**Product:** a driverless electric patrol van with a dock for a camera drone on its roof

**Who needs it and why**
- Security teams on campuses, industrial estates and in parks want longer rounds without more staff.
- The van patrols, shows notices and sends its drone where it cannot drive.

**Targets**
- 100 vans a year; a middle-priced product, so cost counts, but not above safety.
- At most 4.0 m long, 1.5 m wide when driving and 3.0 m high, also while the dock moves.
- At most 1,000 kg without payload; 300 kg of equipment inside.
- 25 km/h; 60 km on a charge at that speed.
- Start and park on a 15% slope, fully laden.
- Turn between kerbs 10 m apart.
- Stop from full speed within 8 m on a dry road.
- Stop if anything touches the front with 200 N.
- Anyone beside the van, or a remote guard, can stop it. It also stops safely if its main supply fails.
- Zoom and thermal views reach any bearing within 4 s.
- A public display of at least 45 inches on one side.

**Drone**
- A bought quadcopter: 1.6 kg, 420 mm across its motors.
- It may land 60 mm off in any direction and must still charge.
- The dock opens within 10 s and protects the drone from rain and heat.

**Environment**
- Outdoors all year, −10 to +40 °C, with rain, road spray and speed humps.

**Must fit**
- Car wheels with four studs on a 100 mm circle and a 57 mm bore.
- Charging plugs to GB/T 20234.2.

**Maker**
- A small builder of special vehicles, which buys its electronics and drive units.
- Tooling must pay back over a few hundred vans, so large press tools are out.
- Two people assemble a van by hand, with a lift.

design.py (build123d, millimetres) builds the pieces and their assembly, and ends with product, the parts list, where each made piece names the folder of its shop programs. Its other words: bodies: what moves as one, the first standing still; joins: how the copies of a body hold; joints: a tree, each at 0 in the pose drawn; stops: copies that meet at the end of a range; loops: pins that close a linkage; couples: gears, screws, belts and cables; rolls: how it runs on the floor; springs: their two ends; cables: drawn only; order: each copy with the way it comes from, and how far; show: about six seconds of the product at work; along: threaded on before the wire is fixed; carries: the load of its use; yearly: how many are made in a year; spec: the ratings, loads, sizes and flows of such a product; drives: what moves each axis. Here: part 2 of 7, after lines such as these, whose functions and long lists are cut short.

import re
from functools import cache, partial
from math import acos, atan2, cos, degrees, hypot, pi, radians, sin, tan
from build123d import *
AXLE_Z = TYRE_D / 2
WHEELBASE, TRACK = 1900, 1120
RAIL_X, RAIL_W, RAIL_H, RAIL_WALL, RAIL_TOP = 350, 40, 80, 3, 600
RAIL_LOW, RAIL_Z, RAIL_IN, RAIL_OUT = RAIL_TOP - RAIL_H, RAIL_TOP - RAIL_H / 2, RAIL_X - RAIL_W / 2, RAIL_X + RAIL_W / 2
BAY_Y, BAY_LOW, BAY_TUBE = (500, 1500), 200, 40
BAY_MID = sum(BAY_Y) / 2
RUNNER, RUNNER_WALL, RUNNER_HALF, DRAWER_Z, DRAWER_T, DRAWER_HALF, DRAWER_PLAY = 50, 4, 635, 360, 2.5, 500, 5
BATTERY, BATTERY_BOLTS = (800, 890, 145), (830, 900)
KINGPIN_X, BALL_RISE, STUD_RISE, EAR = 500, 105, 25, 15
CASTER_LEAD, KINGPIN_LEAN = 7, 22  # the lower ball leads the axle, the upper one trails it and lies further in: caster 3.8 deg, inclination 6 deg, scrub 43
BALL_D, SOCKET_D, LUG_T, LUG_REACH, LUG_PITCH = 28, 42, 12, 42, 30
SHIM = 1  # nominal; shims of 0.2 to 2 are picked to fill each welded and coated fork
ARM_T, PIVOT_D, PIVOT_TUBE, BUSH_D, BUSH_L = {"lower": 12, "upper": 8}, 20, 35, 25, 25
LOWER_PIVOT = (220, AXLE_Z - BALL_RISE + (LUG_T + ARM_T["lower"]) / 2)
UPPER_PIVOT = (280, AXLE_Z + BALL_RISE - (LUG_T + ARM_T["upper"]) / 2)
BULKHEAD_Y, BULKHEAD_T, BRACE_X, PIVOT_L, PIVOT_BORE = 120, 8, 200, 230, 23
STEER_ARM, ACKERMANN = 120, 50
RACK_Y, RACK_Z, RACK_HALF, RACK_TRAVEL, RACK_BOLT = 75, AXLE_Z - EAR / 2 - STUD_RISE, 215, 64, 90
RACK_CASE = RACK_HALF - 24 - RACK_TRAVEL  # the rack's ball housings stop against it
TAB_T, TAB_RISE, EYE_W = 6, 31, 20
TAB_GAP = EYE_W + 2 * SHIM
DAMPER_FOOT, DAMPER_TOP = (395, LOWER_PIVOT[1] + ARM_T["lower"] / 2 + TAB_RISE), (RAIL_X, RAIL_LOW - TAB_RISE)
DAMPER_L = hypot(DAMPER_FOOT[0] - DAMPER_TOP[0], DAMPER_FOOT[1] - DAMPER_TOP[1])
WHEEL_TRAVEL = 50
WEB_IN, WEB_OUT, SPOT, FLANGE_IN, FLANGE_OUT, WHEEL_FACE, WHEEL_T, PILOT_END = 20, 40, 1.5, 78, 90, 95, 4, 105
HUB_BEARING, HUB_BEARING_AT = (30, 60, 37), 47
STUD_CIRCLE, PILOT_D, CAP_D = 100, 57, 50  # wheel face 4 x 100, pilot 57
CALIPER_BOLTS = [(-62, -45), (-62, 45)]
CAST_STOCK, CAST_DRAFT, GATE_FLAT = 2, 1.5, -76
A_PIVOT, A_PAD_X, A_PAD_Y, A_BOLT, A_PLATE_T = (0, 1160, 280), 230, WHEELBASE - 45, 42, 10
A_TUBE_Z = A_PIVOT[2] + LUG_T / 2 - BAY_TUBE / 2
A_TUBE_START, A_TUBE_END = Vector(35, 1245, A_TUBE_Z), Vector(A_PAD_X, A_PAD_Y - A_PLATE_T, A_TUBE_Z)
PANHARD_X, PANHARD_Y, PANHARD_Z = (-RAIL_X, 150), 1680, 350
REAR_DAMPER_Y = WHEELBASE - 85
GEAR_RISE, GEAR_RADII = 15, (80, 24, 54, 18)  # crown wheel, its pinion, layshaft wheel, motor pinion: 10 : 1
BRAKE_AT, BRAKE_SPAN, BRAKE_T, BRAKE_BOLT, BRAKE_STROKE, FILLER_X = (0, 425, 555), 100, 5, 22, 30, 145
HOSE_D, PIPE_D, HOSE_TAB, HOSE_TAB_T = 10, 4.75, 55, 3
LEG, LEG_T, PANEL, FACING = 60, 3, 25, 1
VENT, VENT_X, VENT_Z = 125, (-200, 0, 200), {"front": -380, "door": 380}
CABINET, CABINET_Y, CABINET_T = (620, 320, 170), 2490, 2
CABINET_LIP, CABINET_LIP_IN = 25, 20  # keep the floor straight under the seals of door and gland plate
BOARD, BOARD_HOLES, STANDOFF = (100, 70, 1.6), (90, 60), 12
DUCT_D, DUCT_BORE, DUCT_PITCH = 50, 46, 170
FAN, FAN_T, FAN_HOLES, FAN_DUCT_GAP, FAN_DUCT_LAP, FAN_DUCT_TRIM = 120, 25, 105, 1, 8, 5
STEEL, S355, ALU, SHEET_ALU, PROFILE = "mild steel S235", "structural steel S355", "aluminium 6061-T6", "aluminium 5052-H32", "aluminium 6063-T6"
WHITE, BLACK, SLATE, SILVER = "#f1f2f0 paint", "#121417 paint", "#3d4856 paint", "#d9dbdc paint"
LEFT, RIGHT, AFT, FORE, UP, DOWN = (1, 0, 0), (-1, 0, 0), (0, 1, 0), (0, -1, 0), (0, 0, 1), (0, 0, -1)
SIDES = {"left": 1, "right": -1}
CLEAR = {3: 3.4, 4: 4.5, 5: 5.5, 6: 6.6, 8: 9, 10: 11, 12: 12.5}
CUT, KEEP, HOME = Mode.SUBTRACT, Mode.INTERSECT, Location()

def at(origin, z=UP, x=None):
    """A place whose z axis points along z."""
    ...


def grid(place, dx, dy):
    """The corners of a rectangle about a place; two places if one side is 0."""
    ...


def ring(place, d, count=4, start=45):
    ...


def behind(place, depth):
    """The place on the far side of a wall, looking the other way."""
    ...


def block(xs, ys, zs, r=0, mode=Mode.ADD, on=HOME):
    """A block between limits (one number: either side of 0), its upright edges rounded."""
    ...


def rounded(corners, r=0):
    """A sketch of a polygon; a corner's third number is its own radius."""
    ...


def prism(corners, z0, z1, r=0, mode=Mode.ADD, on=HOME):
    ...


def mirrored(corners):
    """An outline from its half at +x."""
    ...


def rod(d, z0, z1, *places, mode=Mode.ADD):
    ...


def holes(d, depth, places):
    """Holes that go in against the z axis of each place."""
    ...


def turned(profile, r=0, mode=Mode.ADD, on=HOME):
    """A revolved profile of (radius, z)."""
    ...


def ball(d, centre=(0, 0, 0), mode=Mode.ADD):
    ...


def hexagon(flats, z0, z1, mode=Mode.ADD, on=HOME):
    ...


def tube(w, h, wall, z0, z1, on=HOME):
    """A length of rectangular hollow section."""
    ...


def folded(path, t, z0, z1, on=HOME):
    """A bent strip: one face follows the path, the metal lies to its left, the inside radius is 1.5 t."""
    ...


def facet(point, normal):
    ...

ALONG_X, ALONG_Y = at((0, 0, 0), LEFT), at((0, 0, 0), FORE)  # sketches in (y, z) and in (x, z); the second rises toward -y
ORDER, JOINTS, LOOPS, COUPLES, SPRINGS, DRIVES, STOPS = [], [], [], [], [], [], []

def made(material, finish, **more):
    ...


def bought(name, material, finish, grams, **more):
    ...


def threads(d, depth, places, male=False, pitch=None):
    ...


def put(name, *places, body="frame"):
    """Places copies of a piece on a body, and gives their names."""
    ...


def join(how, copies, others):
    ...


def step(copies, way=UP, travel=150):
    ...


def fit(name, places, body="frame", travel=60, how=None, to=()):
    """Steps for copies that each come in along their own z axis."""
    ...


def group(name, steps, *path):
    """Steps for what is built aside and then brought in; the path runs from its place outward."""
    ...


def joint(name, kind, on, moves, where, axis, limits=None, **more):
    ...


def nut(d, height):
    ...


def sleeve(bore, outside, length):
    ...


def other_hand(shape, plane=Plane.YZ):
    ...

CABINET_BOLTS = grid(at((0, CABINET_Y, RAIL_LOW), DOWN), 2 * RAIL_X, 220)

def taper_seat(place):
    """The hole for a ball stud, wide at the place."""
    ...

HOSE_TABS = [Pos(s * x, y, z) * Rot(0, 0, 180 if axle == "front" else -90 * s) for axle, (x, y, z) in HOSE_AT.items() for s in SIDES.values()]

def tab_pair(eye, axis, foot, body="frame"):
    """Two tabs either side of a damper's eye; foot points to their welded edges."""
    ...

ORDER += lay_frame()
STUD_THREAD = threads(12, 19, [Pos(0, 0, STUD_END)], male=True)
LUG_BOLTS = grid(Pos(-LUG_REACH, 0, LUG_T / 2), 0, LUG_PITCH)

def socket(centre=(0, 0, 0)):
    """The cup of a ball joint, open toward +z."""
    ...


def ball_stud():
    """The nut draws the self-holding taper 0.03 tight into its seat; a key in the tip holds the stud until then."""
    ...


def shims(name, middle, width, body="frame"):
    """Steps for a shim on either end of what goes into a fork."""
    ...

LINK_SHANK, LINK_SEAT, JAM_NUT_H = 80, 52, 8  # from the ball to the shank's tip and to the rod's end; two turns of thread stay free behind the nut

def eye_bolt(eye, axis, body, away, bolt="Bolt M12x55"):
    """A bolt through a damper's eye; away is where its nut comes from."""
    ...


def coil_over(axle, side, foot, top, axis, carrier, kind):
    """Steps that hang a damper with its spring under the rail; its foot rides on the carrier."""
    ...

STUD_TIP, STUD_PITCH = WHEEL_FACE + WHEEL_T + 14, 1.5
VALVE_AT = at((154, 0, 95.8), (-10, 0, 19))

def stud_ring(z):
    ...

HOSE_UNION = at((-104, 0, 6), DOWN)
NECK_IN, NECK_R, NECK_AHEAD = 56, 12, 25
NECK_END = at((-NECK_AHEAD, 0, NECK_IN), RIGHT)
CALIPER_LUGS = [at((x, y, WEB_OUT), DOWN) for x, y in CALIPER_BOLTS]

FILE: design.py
@bought("hydraulic brake caliper with pads, piston 34 mm, for a 230 x 10 disc", "cast iron", "zinc steel", 1900, threads=threads(10, 14, CALIPER_LUGS) + threads(10, 10, [HOSE_UNION], pitch=1))
def make_brake_caliper():
    with BuildPart() as part:
        prism([(-78, -42), (-78, 42), (-122, 42), (-135, 15), (-135, -15), (-122, -42)], WEB_OUT + 2, 82, 8)
        rod(236, 55.5, 66.5, mode=CUT)
        for x, y in CALIPER_BOLTS:
            block((x - 30, x + 12), (y - 13, y + 13), (WEB_OUT, WEB_OUT + 14), 10)
        rod(44, 14, WEB_OUT + 2, Pos(-104, 0))  # cylinder
        rod(20, -8, 0, HOSE_UNION)
        holes(10, 10, [HOSE_UNION])
        holes(10, 14, CALIPER_LUGS)
    return part.part


@bought("brake hose end fitting M10 x 1 with swivel nut and 90 deg steel neck", "steel", "zinc steel", 30, threads=threads(10, 9, [HOME], male=True, pitch=1))
def make_hose_neck():
    """Leads out of the rim and turns the hose forward, so that its loop swings beside the tyre."""
    with BuildPart() as part:
        with BuildLine(Plane.XZ):
            FilletPolyline((0, 0), (0, NECK_IN), (-NECK_AHEAD, NECK_IN), radius=NECK_R)
        with BuildSketch():
            Circle(4)
        sweep()
        rod(10, -9, 0)
        hexagon(14, 0, 8)
        rod(13, -12, 0, NECK_END)
    return part.part


def wheel_end(place, wheel, carrier):
    """Steps for disc, caliper and wheel."""
    out = Plane(place).z_dir
    steps = fit("Brake disc", [place], wheel, 100) + step(put("Brake caliper", place, body=carrier), FORE, 70)
    steps += fit("Bolt M10x30", [place * at((x, y, WEB_IN + SPOT), DOWN) for x, y in CALIPER_BOLTS], carrier, 35) + fit("Hose neck", [place * HOSE_UNION], carrier, 20)
    rim = put("Wheel", place, body=wheel)
    valve = {"put": join("snap", put("Tyre valve", place * VALVE_AT, body=wheel), rim), "path": [list(Plane(place * VALVE_AT).z_dir * -42), list(Plane(place).x_dir * 100)]}
    steps += group(wheel, step(rim) + [valve] + step(join("press", put("Tyre", place, body=wheel), rim), out, 200), out * 250)
    return steps + fit("Wheel nut", [place * p for p in stud_ring(WHEEL_FACE + WHEEL_T)], wheel)


# ======== Front axle: double wishbones and an electric rack ========
EAR_OUT = BALL_RISE - STUD_RISE
EAR_TIP, EAR_ROOT, ARM_TIP, ARM_ROOT = -18, 14, -ACKERMANN - 18, -ACKERMANN + 18  # the milled lengths of ears and steering arm
KNUCKLE_LUGS = [(CASTER_LEAD, EAR_OUT - EAR / 2, EAR_TIP - KINGPIN_LEAN, EAR_ROOT), (-CASTER_LEAD, EAR / 2 - EAR_OUT, EAR_TIP, EAR_ROOT), (STEER_ARM, 0, ARM_TIP, ARM_ROOT)]
KNUCKLE_TAPERS = [(CASTER_LEAD, EAR_OUT, -KINGPIN_LEAN), (-CASTER_LEAD, -EAR_OUT, 0), (STEER_ARM, -EAR / 2, -ACKERMANN)]  # their wide ends
KNUCKLES = {"left": "Knuckle", "right": "Mirrored knuckle"}
KNUCKLE_SEATS = [((0, 0), 44)] + [(bolt, 25) for bolt in CALIPER_BOLTS]
TIE_ROD_L = hypot(KINGPIN_X - ACKERMANN - RACK_HALF, STEER_ARM - RACK_Y)
RACK = "electric steering rack actuator 24 V 500 W, 5 kN, 18:1 worm, absolute pinion sensor, with CAN driver and tie rods"
STEERING_PLUG = Pos(-102, -66, 112)
RACK_FEET = grid(at((0, BULKHEAD_Y - RACK_Y, 0), AFT), 2 * RACK_BOLT, 0)
WHEEL_BEARING = "sealed double-row wheel bearing DAC 30 x 60 x 37 with speed ring"


def knuckle_casting():
    """As it leaves the sand: a flat back with stock, two ears and the steering arm."""
    edge = [(-78, 62), (-32, 92), (32, 92), (48, 28), (146, 20)]
    with BuildPart() as part:
        extrude(Pos(0, 0, WEB_OUT + CAST_STOCK) * rounded(edge + [(x, -y) for x, y in edge[::-1]], 12), WEB_OUT + CAST_STOCK - WEB_IN, dir=DOWN, taper=CAST_DRAFT)
        for y, tip, root, top in [(y, tip, root, (x - 17, x + 17)) for (x, y, tip, _), root in zip(KNUCKLE_LUGS, ((-22, 27), (-27, 22), (68, 140)))]:
            for z, (x0, x1) in ((WEB_IN, root), (tip, top)):
                with BuildSketch(Plane.XY.offset(z)), Locations(((x0 + x1) / 2, y)):
                    RectangleRounded(x1 - x0, EAR + 2 * CAST_STOCK + 2 * (z - tip) * tan(radians(CAST_DRAFT)), 4)
            loft()
        fillet([e for w in part.faces().filter_by(Plane.XY).sort_by(Axis.Z)[-2].inner_wires() for e in w.edges()], 3)
    return part.part


@made("ductile iron", BLACK)
def make_knuckle():
    """For the left wheel; +y is up."""
    with BuildPart() as part:
        add(knuckle_casting())
        block(200, 200, (WEB_OUT, WEB_OUT + 5), mode=CUT)
        block((-100, GATE_FLAT), 200, 200, mode=CUT)
        for x, y, tip, root in KNUCKLE_LUGS:
            for s in (1, -1):
                block(50, 5, (tip - 1, root), mode=CUT, on=Pos(x, y + s * (EAR / 2 + 5)))
        for mouth in KNUCKLE_TAPERS:
            taper_seat(at(mouth, (0, mouth[1], 0)))
        for centre, d in KNUCKLE_SEATS:
            holes(d, SPOT, [at((*centre, WEB_IN), DOWN)])
        rod(HUB_BEARING[0], WEB_IN, WEB_OUT, mode=CUT)
        rod(CLEAR[10], WEB_IN, WEB_OUT, *map(Pos, CALIPER_BOLTS), mode=CUT)
    return part.part


@made("ductile iron", BLACK)
def make_mirrored_knuckle():
    return other_hand(make_knuckle(), Plane.XZ)


STUB_SHOULDER, STUB_END, HUB_WASHER = HUB_BEARING_AT + HUB_BEARING[2] - 1, 107, (20.5, 39, 7)


@made("alloy steel 42CrMo4", "blackened steel")
def make_stub_axle():
    seat, r = WEB_IN + SPOT, HUB_BEARING[0] / 2
    with BuildPart() as part:  # from quenched and tempered bar; 0.04 tight in the knuckle, k6 in the bearing, M20 x 1.5
        turned([(0, seat - 6), (19, seat - 6), (20, seat - 5), (20, seat), (r + 0.02, seat), (r + 0.02, WEB_OUT - 1), (r + 0.005, WEB_OUT), (r + 0.005, STUB_SHOULDER - 1), (r - 1, STUB_SHOULDER),
                (10, STUB_SHOULDER), (10, STUB_END - 1), (9, STUB_END), (0, STUB_END)])
    return part.part


@made("steel C45", "blackened steel")
def make_bearing_spacer():
    with BuildPart() as part:
        add(sleeve(HUB_BEARING[0] + 0.2, 39, HUB_BEARING_AT - WEB_OUT))
        chamfer(part.edges().filter_by(GeomType.CIRCLE), 0.5)
    return part.part


CLIP_GROOVE = (63, 2.15)  # DIN 472 for a bore of 60
STUD_HOLE, STUD_KNURL = 12.5, (12.35, 12.8)  # reamed H7; root and crest of the knurl, which bites 0.28 to 0.3


@made("steel C45", "blackened steel")
def make_front_hub():
    r, start, stop = HUB_BEARING[1] / 2 - 0.01, WEB_OUT + 1.5, HUB_BEARING_AT + HUB_BEARING[2]
    with BuildPart() as part:
        turned([(r + 0.7, start), (37, start), (38, start + 1), (38, FLANGE_IN), (64, FLANGE_IN), (64, FLANGE_OUT), (PILOT_D / 2, FLANGE_OUT), (PILOT_D / 2, PILOT_END - 1), (PILOT_D / 2 - 1, PILOT_END),
                (CAP_D / 2 + 0.5, PILOT_END), (CAP_D / 2, PILOT_END - 0.5), (CAP_D / 2, stop), (r, stop), (r, start + 0.7)])
        rod(CLIP_GROOVE[0], HUB_BEARING_AT - CLIP_GROOVE[1], HUB_BEARING_AT, mode=CUT)
        holes(STUD_HOLE, FLANGE_OUT - FLANGE_IN, stud_ring(FLANGE_OUT))
    return part.part


@bought(WHEEL_BEARING, "bearing steel", "steel", 170)
def make_wheel_bearing_inner():
    return sleeve(HUB_BEARING[0], 42, HUB_BEARING[2])


@bought(WHEEL_BEARING, "bearing steel", "steel", 250)
def make_wheel_bearing_outer():
    return sleeve(42.1, *HUB_BEARING[1:])


@bought("bore circlip DIN 472 60 x 2", "spring steel", "blackened steel", 11, flexible=True)
def make_hub_circlip():
    with BuildPart() as part:
        add(sleeve(54, CLIP_GROOVE[0], 2))
        block((20, 40), 7, 3, mode=CUT)
    return part.part


@bought("knurled wheel stud M12 x 1.5 x 35, knurl 12.8, 10.9", "steel", "zinc steel", 40, threads=threads(12, 20, [Pos(0, 0, STUD_TIP - FLANGE_IN)], male=True, pitch=STUD_PITCH))
def make_wheel_stud():
    with BuildPart() as part:
        rod(18, -4, 0)
        rod(sum(STUD_KNURL) / 2, 0, 10)  # the knurl at its mean diameter
        rod(12, 10, STUD_TIP - FLANGE_IN)
    return part.part


@made("alloy steel 42CrMo4", "blackened steel")
def make_hub_washer():
    """From quenched and tempered bar. It bridges from the nut to the bearing's inner ring with 40 kN (150 N m), and would cone at about 170."""
    with BuildPart() as part:
        add(sleeve(*HUB_WASHER))
        chamfer(part.edges().filter_by(GeomType.CIRCLE), 0.5)
    return part.part


@bought("all-metal self-locking axle nut M20 x 1.5, 12 high", "steel", "zinc steel", 42, threads=threads(20, 12, [Pos(0, 0, 12)]))
def make_hub_nut():
    return nut(20, 12)


def wishbone_plate(reach, lead, t, shoulder, window):
    """The origin lies on the pivot, +y points to the ball joint and +x forward; it is turned over for the right side."""
    wide, back = shoulder
    with BuildPart() as part:
        half = [(100, PIVOT_TUBE / 2), (wide, reach - back, 30)]
        prism([*half, (lead + 30, reach - 27, 10), (lead - 30, reach - 27, 10), *mirrored(half)[2:]], -t / 2, t / 2)
        prism(mirrored(window), -t / 2, t / 2, 20, CUT)
        holes(CLEAR[10], t, grid(Pos(lead, reach - LUG_REACH, t / 2), LUG_PITCH, 0))
    return part.part


@made(S355, BLACK)
def make_lower_wishbone():
    return wishbone_plate(KINGPIN_X - LOWER_PIVOT[0], CASTER_LEAD, ARM_T["lower"], (70, 85), [(45, 45), (28, 100)])


@made(S355, BLACK)
def make_upper_wishbone():
    return wishbone_plate(KINGPIN_X - KINGPIN_LEAN - UPPER_PIVOT[0], -CASTER_LEAD, ARM_T["upper"], (72, 62), [(58, 36), (42, 141, 38)])


@made(S355, BLACK)
def make_pivot_tube():
    r, seat, end = PIVOT_TUBE / 2, BUSH_D / 2, PIVOT_L / 2
    half = [(r, end - 0.5), (r - 0.5, end), (seat + 0.5, end), (seat, end - 0.5), (seat, end - BUSH_L - 2), (PIVOT_BORE / 2, end - BUSH_L - 2.6)]
    with BuildPart() as part:
        turned(half + [(x, -z) for x, z in half[::-1]])
        holes(6, r / 2, [NIPPLE_AT])
    return part.part


NIPPLE_AT = at((PIVOT_TUBE / 2, 0, 0), LEFT)


@bought("grease nipple M6, DIN 71412 A", "steel", "zinc steel", 3, threads=threads(6, 5.5, [HOME], male=True))
def make_grease_nipple():
    with BuildPart() as part:
        rod(6, -5.5, 0)
        hexagon(7, 0, 3)
        turned([(0, 3), (2.4, 3), (2.4, 6), (3.25, 7.5), (2, 10), (0, 10)])
    return part.part


@made("steel C45", "zinc steel")
def make_pivot_shaft():
    end = BULKHEAD_Y - SHIM
    with BuildPart() as part:
        rod(PIVOT_D - 0.08, -end, end)
        chamfer(part.edges().filter_by(GeomType.CIRCLE), 0.7)
        holes(12, 32, [Pos(0, 0, end), at((0, 0, -end), DOWN)])
    return part.part


@bought("flanged suspension bush 20 x 25 x 25, acetal, bore 20.15", "acetal (POM)", "black plastic", 10)
def make_pivot_bush():
    """Acetal hardly swells when wet; 0.19 of play is left after pressing, and grease fills it."""
    r, flange = PIVOT_D / 2 + 0.075, BULKHEAD_Y - SHIM - PIVOT_L / 2 - 0.2
    with BuildPart() as part:
        turned([(r, -BUSH_L), (BUSH_D / 2 + 0.02, -BUSH_L), (BUSH_D / 2 + 0.02, 0), (17, 0), (17, flange), (r, flange)])
    return part.part


@bought("stainless thrust shim 12 x 34, 0.2 to 2 thick", "stainless steel", "stainless steel", 6)
def make_pivot_shim():
    return sleeve(12.1, 34, SHIM)


@bought(RACK, "aluminium", "aluminium", 3600, threads=threads(10, 22, RACK_FEET))
def make_rack_housing():
    with BuildPart() as part:
        rod(50, -RACK_CASE, RACK_CASE, ALONG_X)
        rod(30, -30, 0, *RACK_FEET)
        turned([(0, -28), (22, -28), (22, 36), (46, 40), (46, 84), (24, 88), (24, 108), (0, 108)], on=Pos(40, -18))  # pinion, worm wheel and sensor
        rod(44, 0, 80, at((0, -66, 62), LEFT))  # worm
        rod(26.2, -RACK_CASE, RACK_CASE, ALONG_X, mode=CUT)
        holes(10, 22, RACK_FEET)
    return part.part


@bought(RACK, "steel", BLACK, 2700)
def make_steering_motor():
    with BuildPart() as part:
        turned([(0, 0), (22, 0), (22, 12), (38, 14), (38, 135, 5), (0, 135)], on=at((0, -66, 62), RIGHT))
        block(18, 14, (-17, 0), 3, on=STEERING_PLUG)
    return part.part


@bought(RACK, "rubber", "black rubber", 70)
def make_rack_bellows():
    folds = [(25 + 5 * (k % 2), RACK_CASE + 8 * k) for k in range(11)]
    with BuildPart() as part:
        turned(folds + [(r - 2, z) for r, z in folds[::-1]])
    return part.part


@bought(RACK, "steel", "steel", 1900)
def make_rack_bar():
    with BuildPart() as part:
        rod(26, -RACK_HALF, RACK_HALF, ALONG_X)
        for s in (1, -1):
            rod(32, s * (RACK_HALF - 24), s * (RACK_HALF + 5), ALONG_X)
            ball(22.2, (s * RACK_HALF, 0, 0), CUT)
    return part.part


@bought(RACK, "steel", "blackened steel", 480)
def make_tie_rod():
    with BuildPart() as part:
        ball(22)
        rod(12, 0, TIE_ROD_L - 15, ALONG_X)
        hexagon(17, TIE_ROD_L - 75, TIE_ROD_L - 30, on=ALONG_X)
        socket((TIE_ROD_L, 0, 0))
    return part.part


@bought(RACK, "steel", "steel", 105, threads=STUD_THREAD)
def make_tie_rod_stud():
    return ball_stud()


def knuckle_stud(name, place, side):
    return join("press", put(name, place, body=f"{side} knuckle"), [f"{KNUCKLES[side]}-1"])


def ball_centre(s, up):
    """Of the ball joint whose stud points up (1) or down (-1)."""
    return Vector(s * (KINGPIN_X - KINGPIN_LEAN * (up < 0)), -up * CASTER_LEAD, AXLE_Z - up * BALL_RISE)


def wishbone(side, level, pivot, up):
    """Steps for one wishbone with its bushes, shaft and ball joint; up is the way that its stud points."""
    s, body = SIDES[side], f"{side} {level} wishbone"
    centre, ball_at = (s * pivot[0], 0, pivot[1]), ball_centre(s, up)
    tube_at = at(centre, AFT, (-s, 0, 0))
    sleeve_copy = put("Pivot tube", tube_at, body=body)
    plate = join("weld", put(f"{level.capitalize()} wishbone", at(centre, (0, 0, s), FORE), body=body), sleeve_copy)
    steps = step(sleeve_copy) + step(plate, (s, 0, 0))
    if level == "lower":
        steps += step(join("weld", tab_pair((s * DAMPER_FOOT[0], 0, DAMPER_FOOT[1]), AFT, DOWN, body), plate))
    steps += fit("Pivot bush", [at(centre, way) * Pos(0, 0, PIVOT_L / 2) for way in (FORE, AFT)], body, how="press", to=sleeve_copy)
    steps += fit("Pivot shaft", [tube_at], travel=260) + shims("Pivot shim", tube_at, 2 * (BULKHEAD_Y - SHIM)) + fit("Grease nipple", [tube_at * NIPPLE_AT], body)
    place = at(ball_at, (0, 0, up), (s, 0, 0))
    steps += step(put("Ball joint socket", place, body=body) + knuckle_stud("Ball joint stud", place, side), (s, 0, 0))
    steps += fit("Bolt M10x25" if level == "lower" else "Bolt M10x20", [place * p * Pos(0, 0, ARM_T[level]) for p in LUG_BOLTS], body)
    steps = group(body, steps, (0, 0, -300) if up > 0 else (400 * s, 0, 0))
    return steps + fit("Bolt M12x30", [at(centre, way) * Pos(0, 0, BULKHEAD_Y + BULKHEAD_T) for way in (FORE, AFT)])


def ear_nut(s, up, knuckle):
    return [{"put": put("Stud nut", at(ball_centre(s, up), (0, 0, up)) * Pos(0, 0, STUD_RISE + EAR), body=knuckle), "path": [[0, 0, 20 * up], [0, -300, 0]]}]

def lay_front_axle():
    rack_at = Pos(0, RACK_Y, RACK_Z)
    rack = put("Rack housing", rack_at) + put("Steering motor", rack_at) + put("Rack bar", rack_at, body="rack")
    rack += put("Rack bellows", *[at(rack_at.position, way) for way in (LEFT, RIGHT)])
    joint("steering", "slide", "frame", "rack", rack_at.position, LEFT, [-RACK_TRAVEL, RACK_TRAVEL])  # inner wheel 33 deg, outer 28
    DRIVES.append({"joint": "steering", "by": ["Rack housing-1", "Rack bar-1"], "rated": 5000, "peak": 7000, "speed": 50, "brake": False})
    before, after = [], []
    for side, s in SIDES.items():
        out, knuckle, wheel, lower, upper = (s, 0, 0), f"{side} knuckle", f"front {side} wheel", f"{side} lower wishbone", f"{side} upper wishbone"
        place = at((s * KINGPIN_X, 0, AXLE_Z), out)
        inner, outer = Vector(s * RACK_HALF, RACK_Y, RACK_Z), Vector(s * (KINGPIN_X - ACKERMANN), STEER_ARM, RACK_Z)
        foot, top = (s * DAMPER_FOOT[0], 0, DAMPER_FOOT[1]), (s * DAMPER_TOP[0], 0, DAMPER_TOP[1])
        swing = round(degrees(WHEEL_TRAVEL / (KINGPIN_X - LOWER_PIVOT[0])))
        joint(f"front {side} suspension", "hinge", "frame", lower, (s * LOWER_PIVOT[0], 0, LOWER_PIVOT[1]), (0, -s, 0), [-swing, swing])
        joint(f"{side} upper pivot", "hinge", "frame", upper, (s * UPPER_PIVOT[0], 0, UPPER_PIVOT[1]), (0, -s, 0))
        joint(f"{side} kingpin", "ball", lower, knuckle, ball_centre(s, 1), UP)
        joint(f"{side} rack end", "ball", "rack", f"{side} tie rod", inner, (outer - inner).normalized())
        joint(wheel, "hinge", knuckle, wheel, (s * TRACK / 2, 0, AXLE_Z), LEFT)
        LOOPS.append({"between": [upper, knuckle], "type": "ball", "at": list(ball_centre(s, -1)), "axis": list(UP)})
        LOOPS.append({"between": [f"{side} tie rod", knuckle], "type": "ball", "at": list(outer), "axis": list(UP)})
        rack += put("Tie rod", at(inner, UP, outer - inner), body=f"{side} tie rod") + knuckle_stud("Tie rod stud", Pos(outer), side)

        before += wishbone(side, "upper", UPPER_PIVOT, -1) + coil_over("front", side, foot, top, FORE, lower, "hinge")
        casting = put(KNUCKLES[side], place, body=knuckle)
        before += group(knuckle, step(casting) + step(join("press", stub := put("Stub axle", place, body=knuckle), casting), (-s, 0, 0)), (0, 0, -40), (200 * s, 0, 0))
        before += ear_nut(s, -1, knuckle)

        after += wishbone(side, "lower", LOWER_PIVOT, 1) + eye_bolt(foot, FORE, lower, (0, 300, 0))
        after += ear_nut(s, 1, knuckle) + fit("Stud nut", [Pos(outer.X, outer.Y, AXLE_Z + EAR / 2)], knuckle, 25)
        after += fit("Bearing spacer", [place * Pos(0, 0, WEB_OUT)], knuckle, 80)
        hub, seat = put("Front hub", place, body=wheel), place * Pos(0, 0, HUB_BEARING_AT)
        rings = join("press", put("Wheel bearing outer", seat, body=wheel), hub) + join("press", put("Wheel bearing inner", seat, body=knuckle), stub)
        steps = step(hub) + step(rings, (-s, 0, 0)) + step(join("snap", put("Hub circlip", seat * Pos(0, 0, -2), body=wheel), hub), (-s, 0, 0))
        steps += step(join("press", put("Wheel stud", *[place * p for p in stud_ring(FLANGE_IN)], body=wheel), hub), (-s, 0, 0))
        after += group(f"{side} hub", steps, (150 * s, 0, 0))
        after += fit("Hub washer", [seat * Pos(0, 0, HUB_BEARING[2])], knuckle) + fit("Hub nut", [seat * Pos(0, 0, HUB_BEARING[2] + HUB_WASHER[2])], knuckle)
        after += fit("Hub cap", [place * Pos(0, 0, PILOT_END)], wheel, how="press", to=hub) + wheel_end(place, wheel, knuckle)
    return before + step(rack, DOWN, 300) + fit("Bolt M10x25", [rack_at * p * Pos(0, 0, BULKHEAD_T) for p in RACK_FEET]) + after


ORDER += lay_front_axle()

# ======== Rear drive axle; its origin is the middle of the differential ========
AXLE = "rear drive axle with 10:1 two-stage helical reducer gearbox and differential, 700 N m, 800 kg"
MOTOR = "permanent-magnet traction motor 72 V 7.5 kW, 28 N m rated, 75 N m peak, with resolver and 24 V spring brake 70 N m"
REAR = Pos(0, WHEELBASE, AXLE_Z)
LAYSHAFT = ALONG_X * Rot(0, 0, GEAR_RISE) * Pos(sum(GEAR_RADII[:2]) + 0.5, 0)
INPUT = LAYSHAFT * Pos(sum(GEAR_RADII[2:]) + 0.5, 0)
CASE_HALF, MOTOR_FLANGE = 60, 12
MOTOR_AT = behind(INPUT, CASE_HALF)
MOTOR_BOLTS = ring(HOME, 215)
A_BOLTS = [p for s in (1, -1) for p in grid(at((s * A_PAD_X, A_PAD_Y - WHEELBASE, A_TUBE_Z - AXLE_Z), FORE), 0, 2 * A_BOLT)]
AXLE_ENDS = [at((s * KINGPIN_X, 0, 0), (s, 0, 0)) for s in (1, -1)]
REAR_FOOT_Z = DAMPER_TOP[1] - DAMPER_L
A_MITRE = degrees(atan2(A_TUBE_END.X - A_TUBE_START.X, A_TUBE_END.Y - A_TUBE_START.Y))
A_TUBE_L = (A_TUBE_END - A_TUBE_START).length


def gear_case(inset):
    with BuildSketch() as sketch:
        Polygon((0, -96 + inset), (177, -70 + inset), (177, 70 - inset), (0, 96 - inset), align=None)
        Circle(97 - inset)
        with Locations((177, 0)):
            Circle(71 - inset)
    return ALONG_X * Rot(0, 0, GEAR_RISE) * sketch.sketch


@bought(AXLE, "steel", BLACK, 24000, threads=threads(12, 20, A_BOLTS) + threads(10, 14, [MOTOR_AT * p for p in MOTOR_BOLTS]))
def make_axle_housing():
    eye = (REAR_DAMPER_Y - WHEELBASE, REAR_FOOT_Z - AXLE_Z)
    pad_y, link_y, link_z = A_PAD_Y - WHEELBASE, PANHARD_Y + STUD_RISE - WHEELBASE, PANHARD_Z - AXLE_Z
    with BuildPart() as part:
        rod(70, -KINGPIN_X, KINGPIN_X, ALONG_X)
        extrude(gear_case(0), CASE_HALF, both=True)
        block(92, 92, (-14, 0), 25, on=MOTOR_AT)
        for s, end in zip((1, -1), AXLE_ENDS):
            rod(86, 0, 52, end)
            block((-78, 0), 60, (WEB_IN + SPOT, WEB_OUT), 14, on=end)  # caliper flange
            block(30, (pad_y, pad_y + 24), 60, on=Pos(s * A_PAD_X, 0, A_TUBE_Z - AXLE_Z))
            for x in (s * RAIL_X + TAB_GAP / 2, s * RAIL_X - TAB_GAP / 2 - TAB_T):
                prism([(eye[0] - 16, eye[1] - 16, 12), (0, eye[1] - 5, 20), (20, -20), (-30, -10), (-42, eye[1] + 16), (eye[0] - 16, eye[1] + 16, 12)], x, x + TAB_T, on=ALONG_X)
        prism([(link_y, 24), (-90, 18), (-20, 0), (-5, 34), (link_y + EAR, 55), (link_y + EAR, link_z + 24), (link_y, link_z + 24)], PANHARD_X[1] - 24, PANHARD_X[1] + 24, on=ALONG_X)
        extrude(gear_case(6), CASE_HALF - 14, both=True, mode=CUT)
        rod(56, -KINGPIN_X - 52, KINGPIN_X + 52, ALONG_X, mode=CUT)
        rod(62, 26, 52, *AXLE_ENDS, mode=CUT)
        rod(25.1, -56, 56, LAYSHAFT, mode=CUT)
        rod(30.1, -CASE_HALF, 56, INPUT, mode=CUT)
        rod(CLEAR[12], -400, 400, ALONG_X * Pos(eye), mode=CUT)
        taper_seat(at((PANHARD_X[1], link_y, link_z), FORE))
        holes(CLEAR[10], 20, [end * Pos(x, y, WEB_OUT) for end in AXLE_ENDS for x, y in CALIPER_BOLTS])
        holes(12, 20, A_BOLTS)
        holes(10, 14, [MOTOR_AT * p for p in MOTOR_BOLTS])
    return part.part


@bought(AXLE, "steel", "steel", 4300, threads=threads(12, 20, stud_ring(STUD_TIP), male=True, pitch=STUD_PITCH))
def make_half_shaft():
    with BuildPart() as part:
        turned([(0, 12 - KINGPIN_X), (15, 12 - KINGPIN_X), (15, 60), (28, FLANGE_IN), (64, FLANGE_IN), (64, FLANGE_OUT), (PILOT_D / 2, FLANGE_OUT), (PILOT_D / 2, PILOT_END), (CAP_D / 2, PILOT_END), (CAP_D / 2, FLANGE_OUT), (0, FLANGE_OUT)])
        rod(12, FLANGE_OUT, STUD_TIP, *stud_ring(0))
    return part.part


@bought(AXLE, "bearing steel", "steel", 200)
def make_axle_bearing():
    return sleeve(30.1, 62, 16)  # 6206


@bought(AXLE, "rubber", "black rubber", 25)
def make_axle_seal():
    return sleeve(30.1, 62, 8)


@bought(AXLE, "steel", "steel", 5200)
def make_differential():
    with BuildPart() as part:
        turned([(15.1, -58), (27.9, -58), (27.9, -44), (45, -30), (45, 12), (GEAR_RADII[0], 12), (GEAR_RADII[0], 40), (27.9, 44), (27.9, 58), (15.1, 58)])
    return part.part


@bought(AXLE, "steel", "steel", 2100)
def make_layshaft():
    with BuildPart() as part:
        rod(25, -55.8, 55.8)
        rod(2 * GEAR_RADII[1], 10, 42)
        rod(2 * GEAR_RADII[2], -38, -14)
    return part.part


@bought(AXLE, "steel", "steel", 600)
def make_input_pinion():
    with BuildPart() as part:
        rod(30, -CASE_HALF + 1, 55.8)
        rod(2 * GEAR_RADII[3], -40, -12)
        rod(42, 14.2 - CASE_HALF, -40)  # thrust collar
        hexagon(19, -CASE_HALF, -CASE_HALF + 26, CUT)  # the spline
    return part.part


@bought(MOTOR, "aluminium", "aluminium", 17500)
def make_traction_stator():
    with BuildPart() as part:
        block(92, 92, (0, MOTOR_FLANGE), 25)
        rod(170, MOTOR_FLANGE, 220)
        with Locations(*[p for k, p in enumerate(ring(Pos(0, 0, 116), 176, 24, 0)) if k % 6 != 3]):
            Box(12, 4, 190)  # fins
        block(35, (-118, -80), (130, 200), 4)  # terminal box
        rod(101, 30, 190, mode=CUT)
        rod(25.1, 0, 220, mode=CUT)
        holes(CLEAR[10], MOTOR_FLANGE, [p * Pos(0, 0, MOTOR_FLANGE) for p in MOTOR_BOLTS])
    return part.part


@bought(MOTOR, "steel", "steel", 8500)
def make_traction_rotor():
    with BuildPart() as part:
        rod(25, 0, 275)
        rod(100, 30.5, 189.5)
        hexagon(19, -24, 0)
    return part.part


@bought(MOTOR, "steel", "blackened steel", 6500)
def make_parking_brake():
    with BuildPart() as part:
        turned([(13, 220), (82, 220), (82, 230), (74, 230), (74, 242), (82, 242), (82, 284, 4), (0, 284), (0, 277), (13, 277)])
    return part.part


@made(S355, BLACK)
def make_a_frame_tube():
    with BuildPart() as part:
        tube(BAY_TUBE, BAY_TUBE, RAIL_WALL, 0, A_TUBE_L + BAY_TUBE)
        split(bisect_by=facet((0, 0, A_TUBE_L), (-tan(radians(A_MITRE)), 0, 1)), keep=Keep.BOTTOM)
    return part.part


@made(S355, BLACK)
def make_a_frame_nose():
    with BuildPart() as part:
        prism(mirrored([(30, 29), (78, 190)]), 0, A_PLATE_T, 10)
        holes(CLEAR[10], A_PLATE_T, grid(Pos(0, LUG_REACH, A_PLATE_T), LUG_PITCH, 0))
    return part.part


@made(S355, BLACK)
def make_a_frame_foot():
    with BuildPart() as part:
        block(30, 62, (0, A_PLATE_T), 8)
        holes(CLEAR[12], A_PLATE_T, grid(Pos(0, 0, A_PLATE_T), 0, 2 * A_BOLT))
    return part.part


PANHARD_L, PANHARD_D, TOMMY_HOLE = PANHARD_X[1] - PANHARD_X[0] - 2 * LINK_SEAT, 25, 8


@made(STEEL, BLACK)
def make_panhard_rod():
    with BuildPart() as part:
        rod(PANHARD_D, -PANHARD_L / 2, PANHARD_L / 2)
        holes(16, 36, [Pos(0, 0, PANHARD_L / 2), at((0, 0, -PANHARD_L / 2), DOWN)])
        rod(TOMMY_HOLE, -PANHARD_D, PANHARD_D, ALONG_Y, mode=CUT)  # a bar through it holds the rod while the nuts are tightened
    return part.part


def lay_rear_axle():
    axle = "rear axle"
    heave, roll = round(degrees(WHEEL_TRAVEL / (WHEELBASE - A_PIVOT[1])), 1), round(degrees(2 * WHEEL_TRAVEL / TRACK))
    joint("rear suspension", "ball", "frame", axle, A_PIVOT, UP, {"tilt": [-heave, heave], "lean": [-roll, roll]})
    unit = put("Axle housing", REAR, body=axle)
    for side, end in zip(SIDES, AXLE_ENDS):
        unit += put("Half shaft", REAR * end, body=f"rear {side} wheel")
        unit += put("Axle bearing", REAR * end * Pos(0, 0, 26), body=axle) + put("Axle seal", REAR * end * Pos(0, 0, 44), body=axle)
        joint(f"rear {side} wheel", "hinge", axle, f"rear {side} wheel", (REAR * end * Pos(0, 0, 34)).position, LEFT)
    for name, place, body in (("Differential", ALONG_X, "differential"), ("Layshaft", LAYSHAFT, "layshaft"), ("Input pinion", INPUT, "traction rotor")):
        unit += put(name, REAR * place, body=body)
        joint(body, "hinge", axle, body, (REAR * place).position, LEFT)
    first, second = GEAR_RADII[0] / GEAR_RADII[1], GEAR_RADII[2] / GEAR_RADII[3]
    for follows, drive, ratio, pair in (("differential", "rear left wheel", 1, ["Differential-1", "Half shaft-1"]), ("rear right wheel", "differential", 1, ["Half shaft-2", "Differential-1"]),
                                        ("layshaft", "differential", -first, ["Layshaft-1", "Differential-1"]), ("traction rotor", "layshaft", -second, ["Input pinion-1", "Layshaft-1"])):
        COUPLES.append({"follows": follows, "drive": drive, "ratio": ratio, "between": pair, "unit": True})
    motor_at = REAR * MOTOR_AT
    motor = put("Traction stator", motor_at, body=axle) + put("Parking brake", motor_at, body=axle) + put("Traction rotor", motor_at, body="traction rotor")
    # The motor drives both rear wheels; its whole torque is listed at the left one
    DRIVES.append({"joint": "rear left wheel", "by": ["Traction stator-1", "Traction rotor-1"], "rated": 270, "peak": 700, "speed": 1476, "brake": True})
    steps = step(unit) + step(motor, RIGHT, 60) + fit("Bolt M10x25", [motor_at * p * Pos(0, 0, MOTOR_FLANGE) for p in MOTOR_BOLTS], axle, 40)

    nose = put("A frame nose", Pos(A_PIVOT) * Pos(0, 0, LUG_T / 2), body=axle)
    frame = step(nose)
    for s in SIDES.values():
        start, end = (Vector(s * p.X, p.Y, p.Z) for p in (A_TUBE_START, A_TUBE_END))
        leg = join("weld", put("A frame tube", at(start, end - start, (s, 0, 0)), body=axle), nose)
        frame += step(leg, DOWN) + step(join("weld", put("A frame foot", at(end, AFT), body=axle), leg), AFT)
    pivot = at(A_PIVOT, DOWN, FORE)
    frame += step(put("Ball joint socket", pivot, body=axle) + join("press", put("Ball joint stud", pivot), ["Pivot bracket-1"]), FORE)
    frame += fit("Bolt M10x20", [behind(pivot * p, LUG_T + A_PLATE_T) for p in LUG_BOLTS], axle)
    steps += group("A-frame", frame, (0, -200, 0)) + fit("Bolt M12x25", [REAR * p * Pos(0, 0, A_PLATE_T) for p in A_BOLTS], axle, 40)
    steps = group(axle, steps, (0, 0, 36), (0, 420, 0), (0, 0, -400)) + fit("Stud nut", [pivot * Pos(0, 0, STUD_RISE + EAR)])

    ends = [at((x, PANHARD_Y, PANHARD_Z), AFT, way) for x, way in zip(PANHARD_X, (RIGHT, LEFT))]
    link = step(put("Panhard rod", at((sum(PANHARD_X) / 2, PANHARD_Y, PANHARD_Z), LEFT), body="panhard rod"))
    for end, body, seat in zip(ends, ("frame", axle), ("Panhard bracket-1", "Axle housing-1")):
        head = put("Link joint socket", end, body="panhard rod") + join("press", put("Link joint stud", end, body=body), [seat])
        lock = fit("Jam nut", [end * at((JAM_NUT_H - LINK_SEAT, 0, 0), RIGHT)], "panhard rod")
        link += group(f"panhard joint on the {body}", step(head) + lock, Plane(end).x_dir * 150)
    joint("panhard pivot", "ball", "frame", "panhard rod", ends[0].position, AFT)
    LOOPS.append({"between": ["panhard rod", axle], "type": "ball", "at": list(ends[1].position), "axis": list(AFT)})
    steps += group("panhard rod", link, (0, -100, 0))
    for end, body in zip(ends, ("frame", axle)):
        steps += fit("Stud nut", [end * Pos(0, 0, STUD_RISE + EAR)], body, 25)

    for k, ((side, s), end) in enumerate(zip(SIDES.items(), AXLE_ENDS)):
        foot, top, wheel = (s * RAIL_X, REAR_DAMPER_Y, REAR_FOOT_Z), (s * RAIL_X, REAR_DAMPER_Y, DAMPER_TOP[1]), f"rear {side} wheel"
        strut = coil_over("rear", side, foot, top, (s, 0, 0), axle, "ball")
        strut[1]["path"] = [[0, -37, 0], [120 * s, 0, 0], [0, -100, 0], [300 * s, 0, 0]]
        steps += strut + eye_bolt(foot, (s, 0, 0), axle, (0, 0, -150))
        steps += fit("Hub cap", [REAR * end * Pos(0, 0, PILOT_END)], wheel, how="press", to=[f"Half shaft-{k + 1}"]) + wheel_end(REAR * end, wheel, axle)
    return steps


ORDER += lay_rear_axle()

# ======== Service brake and battery ========
BRAKE_RAM = "brake actuator 24 V 300 W, ball screw of 5 mm lead, 2.5 kN, stroke 30, with encoder and CAN driver"
MASTER = "tandem brake master cylinder 19 mm with reservoir and pressure sensor"
BRAKE_OUTLETS = [at((-24, 0, 135 - 30 * k), RIGHT) for k in range(4)]  # diagonal split: front left and rear right on one chamber, rear left and front right on the other
REAR_OUTLETS, VALVE_L = [BRAKE_OUTLETS[2], BRAKE_OUTLETS[1]], 36  # left, right
BRAKE_PLUGS = grid(at((-66, 0, 2), DOWN), 0, 24)  # supply and CAN
FLANGE_HOLES = grid(Pos(0, 0, 8), 0, 2 * BRAKE_BOLT)


@bought(BRAKE_RAM, "aluminium", "aluminium", 2600)
def make_brake_actuator():
    with BuildPart() as part:
        block(20, 31, (0, 8), 10)
        rod(28, 8, 120)
        block((-100, 24), 16, (120, 150), 12)  # belt case
        rod(60, 10, 120, Pos(-66, 0))  # motor
        rod(14, -8, 0, *BRAKE_PLUGS)
        rod(16.1, 0, 100, mode=CUT)
        holes(CLEAR[6], 8, FLANGE_HOLES)
    return part.part


@bought(BRAKE_RAM, "steel", "chrome", 180, threads=threads(8, 14, [at((0, 0, -25), DOWN)]))
def make_brake_plunger():
    with BuildPart() as part:
        rod(16, -25, 99.8)
        rod(8, -25, -11, mode=CUT)
    return part.part


@bought(MASTER, "aluminium", "aluminium", 750, threads=threads(10, 10, REAR_OUTLETS, pitch=1))
def make_master_cylinder():
    with BuildPart() as part:
        block(20, 31, (0, 8), 10)
        rod(28, 8, 150)
        block(8, (0, 34), (70, 120), 3)
        block(24, (32, 62), (55, 135), 8)  # reservoir
        rod(30, 62, 70, at((0, 0, FILLER_X - BRAKE_SPAN / 2), AFT))  # filler cap
        rod(18, -24, 0, *BRAKE_OUTLETS)
        holes(10, 10, REAR_OUTLETS)
        rod(19.1, 0, 130, mode=CUT)
        holes(CLEAR[6], 8, FLANGE_HOLES)
    return part.part


@bought(MASTER, "steel", "steel", 160, threads=threads(8, 12, [at((0, 0, 13 - BRAKE_SPAN), DOWN)], male=True))
def make_master_piston():
    with BuildPart() as part:
        rod(19, 2, 130 - BRAKE_STROKE)
        rod(8, 13 - BRAKE_SPAN, 2)
    return part.part


@bought("screw-in brake pressure reducer M10 x 1, knee 15 bar, slope 0.2", "steel", "zinc steel", 70, threads=threads(10, 9, [HOME], male=True, pitch=1))
def make_pressure_reducer():
    """One in each rear line, so that the front wheels lock first."""
    with BuildPart() as part:
        rod(10, -9, 0)
        rod(16, 0, VALVE_L)
        hexagon(17, VALVE_L - 12, VALVE_L)
    return part.part


TIE_HALF = BRAKE_SPAN / 2 - BRAKE_T
TIE_ENDS = [Pos(0, 0, TIE_HALF), at((0, 0, -TIE_HALF), DOWN)]


@bought("hexagon spacer 10 x 90, M6 at both ends", "steel", "zinc steel", 55, threads=threads(6, 16, TIE_ENDS))
def make_brake_tie():
    """Two of them carry the actuator's thrust from flange to flange."""
    with BuildPart() as part:
        hexagon(10, -TIE_HALF, TIE_HALF)
        holes(6, 16, TIE_ENDS)
    return part.part


@made(STEEL, BLACK)
def make_battery_drawer():
    half = (BAY_Y[1] - BAY_Y[0] - BAY_TUBE) / 2 - RUNNER_WALL - DRAWER_PLAY
    with BuildPart() as part:
        folded([(-half, 60), (-half, 0), (half, 0), (half, 60)], DRAWER_T, -DRAWER_HALF, DRAWER_HALF, ALONG_X)
        for grip in grid(HOME, 2 * DRAWER_HALF - 70, 500):
            block(15, 55, 5, 14, CUT, grip)
        for place in grid(HOME, 380, 420):
            block(140, 160, 5, 30, CUT, place)
        holes(CLEAR[8], DRAWER_T, grid(Pos(0, 0, DRAWER_T), *BATTERY_BOLTS))
    return part.part


BATTERY_SOCKETS = [at((x, BATTERY[1] / 2 + 18, 110), AFT) for x in (225, 185, -200, -150)]  # plus, minus, the drive's CAN, the charger's CAN and enable


@bought("LiFePO4 battery pack 72 V 210 Ah, 15 kWh, with protection board (BMS), thermistors, CAN to drive and charger, and 315 A fuse", "steel", BLACK, 128000)
def make_battery_pack():
    x, y, h = BATTERY[0] / 2, BATTERY[1] / 2, BATTERY[2]
    with BuildPart() as part:
        block(x + 30, y + 16, (0, 6), 8)
        block(x, y, (6, h), 20)
        chamfer(part.edges().group_by(Axis.Z)[-1], 6)
        rod(28, -18, 0, *BATTERY_SOCKETS)
        holes(CLEAR[8], 6, grid(Pos(0, 0, 6), *BATTERY_BOLTS))
    return part.part


def lay_brake_and_battery():
    pump, ram = (Pos(BRAKE_AT) * at((s * BRAKE_SPAN / 2, 0, 0), (s, 0, 0)) for s in (1, -1))
    steps = step(put("Brake tie", *grid(at(BRAKE_AT, LEFT), 0, 2 * BRAKE_BOLT)), FORE)
    steps += step(put("Brake actuator", ram) + put("Brake plunger", ram, body="brake plunger"), RIGHT, 60)
    steps += step(put("Master cylinder", pump) + put("Master piston", pump, body="brake plunger"), LEFT, 100)
    steps += fit("Screw M6x25", [end * p for end in (pump, ram) for p in FLANGE_HOLES], travel=25) + fit("Pressure reducer", [pump * p for p in REAR_OUTLETS])
    steps += step(put("Hose union", *HOSE_TABS), DOWN, 40) + fit("Union nut", [tab * Pos(0, 0, HOSE_TAB_T) for tab in HOSE_TABS], travel=30)
    joint("service brake", "slide", "frame", "brake plunger", ram.position, LEFT, [0, BRAKE_STROKE])
    DRIVES.append({"joint": "service brake", "by": ["Brake actuator-1", "Brake plunger-1"], "rated": 2500, "peak": 3000, "speed": 100, "brake": False})
    seat = Pos(0, BAY_MID, DRAWER_Z)
    steps += step(put("Battery drawer", seat), LEFT, 1150) + step(put("Battery pack", seat * Pos(0, 0, DRAWER_T)), LEFT, 1150)
    heads = grid(seat * Pos(0, 0, DRAWER_T + 6), *BATTERY_BOLTS)
    return steps + fit("Screw M8x25", heads) + fit("Lock nut M8", [behind(p, 6 + DRAWER_T + RUNNER_WALL) for p in heads])


ORDER += lay_brake_and_battery()

# ======== Electrical units, cabinet and boards ========
UNITS = {  # length, width, height, and the rows of sockets from below
    "Traction inverter": (200, 150, 80, "minus plus U V W resolver", "- - enable - CAN CAN_out"),
    "Main contactor": (60, 60, 72, "coil in", "out -"),
    "Main breaker": (56, 90, 75, "out signal", "branch in"),
    "Branch fuse": (170, 60, 44, "converter traction_minus charger mains minus plus"),
    "Converter": (170, 190, 90, "in - plus minus -"),
    "Charger": (280, 180, 66, "earth in pilot - CAN out -"),
    "Brake relay": (80, 50, 50, "brake stop supply"),
    "Driving computer": (330, 230, 110, " ".join(f"camera{k}" for k in range(12)), "lidar0 lidar1 lidar2 steering brake traction body inertial network supply - -"),
    "Video computer": (240, 170, 70, "supply network microphone speaker display"),
    "Ethernet switch": (160, 100, 40, "router computer supply head dock video"),
    "Router": (130, 100, 35, "radio0 radio1 stop supply network"),
    "Inertial unit": (90, 80, 40, "antenna0 antenna1 data supply"),
    "Mains inverter": (230, 230, 105, "in - - - out earth"),
    "Backup battery": (180, 154, 167, "supply"),
    "Fuse box": (300, 120, 92, "plus minus battery dock video switch inertial router computer steering brake cabinet", "lamp0 lamp1 lamp2 lamp3 lamp4 fan CAN radio_stop mast front rear stop",
                 "door - - - - - - - - - dock_stop parking"),
    "Junction box": (190, 44, 60, "0 1 2 3 4 5 6 7 8", "9 10 11 12 13 14 15 16 17"),
    "Dock cooler": (220, 170, 140, "supply"),
    "Dock charger": (100, 190, 60, "supply network - -", "lamp pad - CAN"),
    "Dock fuse block": (110, 60, 66, "cooler - charger", "board supply -"),
    "Radar": (130, 30, 85, "in"),
    "Loudspeaker": (150, 110, 130, "line in"),
}
PLUG_OUT, PLUG_Z, PLUG_ROW, PLUG_PITCH = 14, 22, 26, 30
TRAY_ROWS = (("Backup battery", "Router", "Inertial unit", "Ethernet switch", "Video computer"), ("Driving computer", "Fuse box", "Mains inverter"))
FLANGED, UNIT_FLANGE, UNIT_FLANGE_T = TRAY_ROWS[0] + TRAY_ROWS[1], 14, 3  # these are screwed down from above


def unit_feet(name):
    length, width = UNITS[name][:2]
    feet = grid(Pos(0, 0, UNIT_FLANGE_T), length + UNIT_FLANGE, width - 20) if name in FLANGED else grid(at((0, 0, 0), DOWN), length - 20, width - 20)
    return feet if length * width > 27000 else feet[::3]


def socket_pitch(name):
    return min(PLUG_PITCH, (UNITS[name][0] - 6) // len(UNITS[name][3].split()))


def sockets(name):
    """The mouth of each socket of a unit, by its name."""
    _, width, _, *rows = UNITS[name]
    return {port: at(((k - (len(row.split()) - 1) / 2) * socket_pitch(name), width / 2 + PLUG_OUT, PLUG_Z + PLUG_ROW * level), AFT)
            for level, row in enumerate(rows) for k, port in enumerate(row.split()) if port != "-"}


def unit_case(name, fins=0, fans=0):
    """A sealed case with tapped feet or flanges, and keyed sockets on its +y side."""
    length, width, height = UNITS[name][:3]
    with BuildPart() as part:
        block(length / 2, width / 2, (0, height), 5)
        rod(min(20, socket_pitch(name) - 8), -PLUG_OUT - 1, 0, *sockets(name).values())
        if fins:
            with Locations((0, 0, height)), GridLocations(0, (width - 24) / fins, 1, fins):
                Box(length, (width - 24) / fins - 4, 28, mode=CUT)
        if fans:
            holes(110, 12, tops := grid(Pos(0, 0, height), length / 2, 0))
            rod(40, -12, -2, *tops)
        if name in FLANGED:
            block(length / 2 + UNIT_FLANGE, width / 2, (0, UNIT_FLANGE_T), 4)
            holes(CLEAR[5], UNIT_FLANGE_T, unit_feet(name))
        else:
            holes(5, 12, unit_feet(name))
    return part.part


def unit(name, rating, finish, grams):
    return bought(rating, "aluminium", finish, grams, **({} if name in FLANGED else {"threads": threads(5, 12, unit_feet(name))}))


@unit("Traction inverter", "motor controller 72 V 300 A peak, IP65, CAN, enable and resolver inputs", "aluminium", 3200)
def make_traction_inverter():
    return unit_case("Traction inverter", fins=10)


@unit("Main contactor", "sealed contactor 100 V 300 A with precharge, coil 24 V 0.4 A", "black plastic", 450)
def make_main_contactor():
    return unit_case("Main contactor")


BREAKER = "DC circuit breaker 125 V 250 A, hydraulic-magnetic, with auxiliary contact, trip alarm contact and lockable rotary handle with detents"
BREAKER_NECK, BREAKER_NECK_L = at((0, -UNITS["Main breaker"][1] / 2, 44), FORE), 22


@unit("Main breaker", BREAKER, "light grey plastic", 620)
def make_main_breaker():
    """Its neck passes through a grommet in the cabinet's door: the van is switched off from behind, without a tool."""
    with BuildPart() as part:
        add(unit_case("Main breaker"))
        rod(GROMMET_D - 5, -1, BREAKER_NECK_L, BREAKER_NECK)
        rod(10.1, -10, BREAKER_NECK_L, BREAKER_NECK, mode=CUT)
    return part.part


@bought(BREAKER, "PA6", "red plastic", 30)
def make_breaker_handle():
    with BuildPart() as part:
        rod(10, -9.9, BREAKER_NECK_L + 1)
        rod(40, BREAKER_NECK_L + 0.1, BREAKER_NECK_L + 5)
        block(20, 6, (BREAKER_NECK_L + 5, BREAKER_NECK_L + 25), 5)
        rod(7, -7, 7, at((10, 0, BREAKER_NECK_L + 15), AFT), mode=CUT)  # for a padlock
    return part.part


@unit("Branch fuse", "covered fuse block 125 V DC with fuses of 63, 50 and 32 A and a 300 A minus busbar", "black plastic", 650)
def make_branch_fuse():
    return unit_case("Branch fuse")


@unit("Converter", "isolated DC-DC converter 72 V to 24 V 120 A, IP65, fused output", "aluminium", 4400)
def make_converter():
    return unit_case("Converter", fins=12)


@unit("Charger", "sealed on-board charger 3.3 kW, 72 V 40 A, forced-air cooled, with input fuse, earth terminal, pilot input, CAN and enable", "aluminium", 4600)
def make_charger():
    return unit_case("Charger", fans=2)


@unit("Driving computer", "driving computer 24 V 250 W with two fans, 12 GMSL camera ports with power over coax, 4 Ethernet ports with PoE and 4 CAN ports", "dark grey paint", 6500)
def make_driving_computer():
    return unit_case("Driving computer", fans=2)


@unit("Video computer", "video analysis computer and display controller 24 V 60 W, with microphone input and line output", "dark grey paint", 2600)
def make_video_computer():
    return unit_case("Video computer", fins=12)


@unit("Ethernet switch", "gigabit Ethernet switch, 5 ports with PoE, 24 V 8 W", "dark grey paint", 600)
def make_ethernet_switch():
    return unit_case("Ethernet switch")


@unit("Router", "5G router with wireless stop receiver and two antenna sockets, 24 V 12 W", "dark grey paint", 480)
def make_router():
    return unit_case("Router")


@unit("Inertial unit", "inertial unit with two-antenna satellite receiver, 24 V 4 W", "aluminium", 350)
def make_inertial_unit():
    return unit_case("Inertial unit")


@unit("Mains inverter", "sine inverter 72 V to 230 V, 2 kW, with output fuse and 30 mA residual-current breaker", "aluminium", 5200)
def make_mains_inverter():
    return unit_case("Mains inverter", fins=16)


@unit("Backup battery", "sealed lead backup battery 24 V 20 Ah in a holder, with 80 A fuse", "black plastic", 12400)
def make_backup_battery():
    return unit_case("Backup battery")


@unit("Fuse box", "body controller 24 V 120 A with battery switch, load shedding, fused outputs, a 12 V 30 A stage, lamp drivers and stop relay, CAN", "black plastic", 2200)
def make_fuse_box():
    return unit_case("Fuse box")


@unit("Junction box", "sealed distribution box, 18 keyed M12 ports, 12 V and 24 V 15 A, CAN", "black plastic", 520)
def make_junction_box():
    return unit_case("Junction box")


DUCT_FEET = grid(Pos(0, 0, UNITS["Dock cooler"][2]), DUCT_PITCH, 0)
FIN_Z, FIN_GAPS, FIN_PITCH, COLLAR_END = (53, 136), 27, 4, 110


@unit("Dock cooler", "enclosure cooler and de-icing unit 24 V 200 W, IP65, with finned tunnel, blower, two 46 mm spigots, drain, thermostat and thermal fuse", "dark grey paint", 6800)
def make_dock_cooler():
    """Its blower sends the drone's air round through the spigots. The fans drive 70 m3/h through the tunnel, whose 0.76 m2 of fins shed 320 W at about 25 K."""
    (low, top), deep = FIN_Z, UNITS["Dock cooler"][1]
    with BuildPart() as part:
        add(unit_case("Dock cooler"))
        for ends in ((-COLLAR_END, -deep / 2), (deep / 2, COLLAR_END)):
            block(FAN / 2, (low - 3, top + 3), ends, 6, on=ALONG_Y)
            block(FAN / 2 - 3, FIN_Z, ends, 3, CUT, ALONG_Y)
        with Locations((0, 0, (low + top) / 2)), GridLocations(FIN_PITCH, 0, FIN_GAPS, 1):
            Box(FIN_PITCH - 1, deep, top - low, mode=CUT)
        rod(DUCT_BORE - 0.2, 0, 20, *DUCT_FEET)
        rod(DUCT_BORE - 4, -20, 20, *DUCT_FEET, mode=CUT)
    return part.part


@unit("Dock charger", "drone charger and link module 24 V 300 W, IP65", "aluminium", 1300)
def make_dock_charger():
    return unit_case("Dock charger", fins=10)


@unit("Dock fuse block", "sealed fuse block 24 V 40 A, IP65, with fuses of 15, 15 and 7.5 A", "black plastic", 300)
def make_dock_fuse_block():
    return unit_case("Dock fuse block")


@unit("Brake relay", "sealed safety relay 24 V 6 A, two channels, off-delay 3 s, with CAN", "#e8c21a plastic", 220)
def make_brake_relay():
    """Holds the spring brake open from the backed-up 24 V until the service brake has stopped the van, and 3 s at most."""
    return unit_case("Brake relay")


@unit("Radar", "77 GHz radar sensor 12 V 5 W, CAN", "black plastic", 300)
def make_radar():
    return unit_case("Radar")


@unit("Loudspeaker", "weatherproof loudspeaker with amplifier 12 V 60 W and balanced line input", "black plastic", 1900)
def make_loudspeaker():
    """It hangs by its feet, and speaks down through the holes in the bumper's floor."""
    with BuildPart() as part:
        add(unit_case("Loudspeaker"))
        turned([(0, -20), (14, -24), (20, -60), (26, -60), (50, 0), (0, 0)], mode=CUT, on=Pos(0, 0, UNITS["Loudspeaker"][2]))
    return part.part


def feet_of(layout):
    return [place * foot for name, place in layout.items() for foot in unit_feet(name)]

def mount_units(layout, on, t):
    """Steps that screw units to a sheet, from its other side."""
    steps = [s for name, place in layout.items() for s in fit(name, [on * place], travel=200)]
    return steps + fit("Screw M5x16" if t > 4 else "Screw M5x10", [on * p * Pos(0, 0, t) for p in feet_of(layout)], travel=20)


@made("FR4", "green")
def make_node_board():
    """CAN node with a crystal, a stop input and two 3.6 A bridges."""
    with BuildPart() as part:
        block(BOARD[0] / 2, BOARD[1] / 2, (0, BOARD[2]))
        holes(3.2, BOARD[2], grid(Pos(0, 0, BOARD[2]), *BOARD_HOLES))
    return part.part


def mount_board(place, sheet):
    """The place lies on the sheet's far face."""
    posts = join("press", put("Standoff", *grid(place, *BOARD_HOLES)), sheet)
    top = place * Pos(0, 0, STANDOFF)
    return step(posts, -Plane(place).z_dir, 30) + fit("Node board", [top]) + fit("Screw M3x8", grid(top * Pos(0, 0, BOARD[2]), *BOARD_HOLES))


GROMMET_D = 50  # the pierced membranes that close round the cables are left out


@bought("rubber membrane grommet for a 50 mm hole in 2 mm sheet", "rubber", "black rubber", 9)
def make_grommet():
    r = GROMMET_D / 2
    with BuildPart() as part:
        turned([(r - 3, 2), (r + 4, 2), (r + 4, 0), (r, 0), (r, -CABINET_T), (r + 1, -CABINET_T), (r, -CABINET_T - 2), (r - 3, -CABINET_T - 2)])
    return part.part


def bushing(r, bore, over=-0.2):
    with BuildPart() as part:
        turned([(bore / 2, 3), (r + 8, 3), (r + 8, 0), (r + over, 0), (r + over, -PANEL), (bore / 2, -PANEL)])
    return part.part


@bought("rubber membrane bushing for a 50 mm hole, 25 long", "rubber", "black rubber", 18)
def make_cable_bushing():
    return bushing(GROMMET_D / 2, 44)


@bought("rubber cable bushing for a 50 mm hole, 25 long, for a 12 mm cable", "rubber", "black rubber", 60)
def make_roof_bushing():
    return bushing(GROMMET_D / 2, 11.6)


@bought("rubber cable bushing for a 16 mm hole, 25 long, for a 5 mm cable", "rubber", "black rubber", 5)
def make_lead_bushing():
    return bushing(8, 4.8, 0.4)


TURN = Rot(0, 0, 180)
CABINET_AT = Pos(0, CABINET_Y, RAIL_LOW - CABINET[2] + CABINET_T)  # on its floor
CABINET_UNITS = {"Traction inverter": Pos(30, 65) * TURN, "Main contactor": Pos(168, 100) * TURN, "Main breaker": Pos(238, 100) * TURN, "Converter": Pos(-165, 45) * TURN}
CABINET_BOARD = Pos(-190, 90) * Rot(180, 0, 0)  # hangs under the roof
ROOF_UNITS = {"Charger": Pos(60, -30) * TURN, "Junction box": Pos(-200, -40), "Branch fuse": Pos(150, 110, -CABINET_T) * Rot(180, 0, 0), "Brake relay": Pos(0, 110) * Rot(0, 0, 90)}
CABINET_TOP = CABINET[2] - 2 * CABINET_T
CABINET_GLANDS = {name: at((x, -CABINET[1] / 2, z), FORE) for name, x, z in (
    ("plus", 226, 48), ("minus", 195, 125), ("branches", 130, 125), ("phases", 15, 40), ("motor", -55, 40), ("24 V", -180, 40), ("signals", -200, 125))}
CABINET_VENTS = [at((s * CABINET[0] / 2, 40, CABINET_TOP / 2), (s, 0, 0)) for s in (-1, 1)]  # the air crosses the fins from right to left
END_FLANGE, END_SCREW_IN, END_SCREW_PITCH, END_GAP, GASKET_T = 22, 13, 120, 1.4, 2
END_SEATS = [at((s * CABINET[0] / 2, END_SCREW_IN - CABINET[1] / 2, CABINET_TOP / 2), (s, 0, 0)) for s in (1, -1)]
CABINET_SCREWS = [p for seat in END_SEATS for p in grid(seat, 0, END_SCREW_PITCH)]
CABINET_EARTH, ROOF_EARTH = at((CABINET[0] / 2, -110, 70), LEFT), at((270, -60, 0), UP, AFT)


@made(STEEL, BLACK)
def make_cabinet_body():
    x, y, t = CABINET[0] / 2, CABINET[1] / 2, CABINET_T
    with BuildPart() as part:
        folded(mirrored([(-RAIL_OUT, CABINET_TOP - t), (-x, CABINET_TOP - t), (-x, -t)]), t, -y, y, ALONG_Y)
        folded(mirrored([(y + 3 * t, -CABINET_LIP), (y + 3 * t, 0)]), t, CABINET_LIP_IN - x, x - CABINET_LIP_IN, ALONG_X)
        holes(CLEAR[5], t, [p * Pos(0, 0, t) for p in feet_of(CABINET_UNITS)])
        for place in CABINET_VENTS:
            block(VENT / 2, VENT / 2, (-t, 0), 2, CUT, place)
        holes(CLEAR[6], t, [CABINET_AT.inverse() * p * Pos(0, 0, 2 * t) for p in CABINET_BOLTS])
        holes(CLEAR[4], t, CABINET_SCREWS + [TURN * p for p in CABINET_SCREWS])
    return part.part
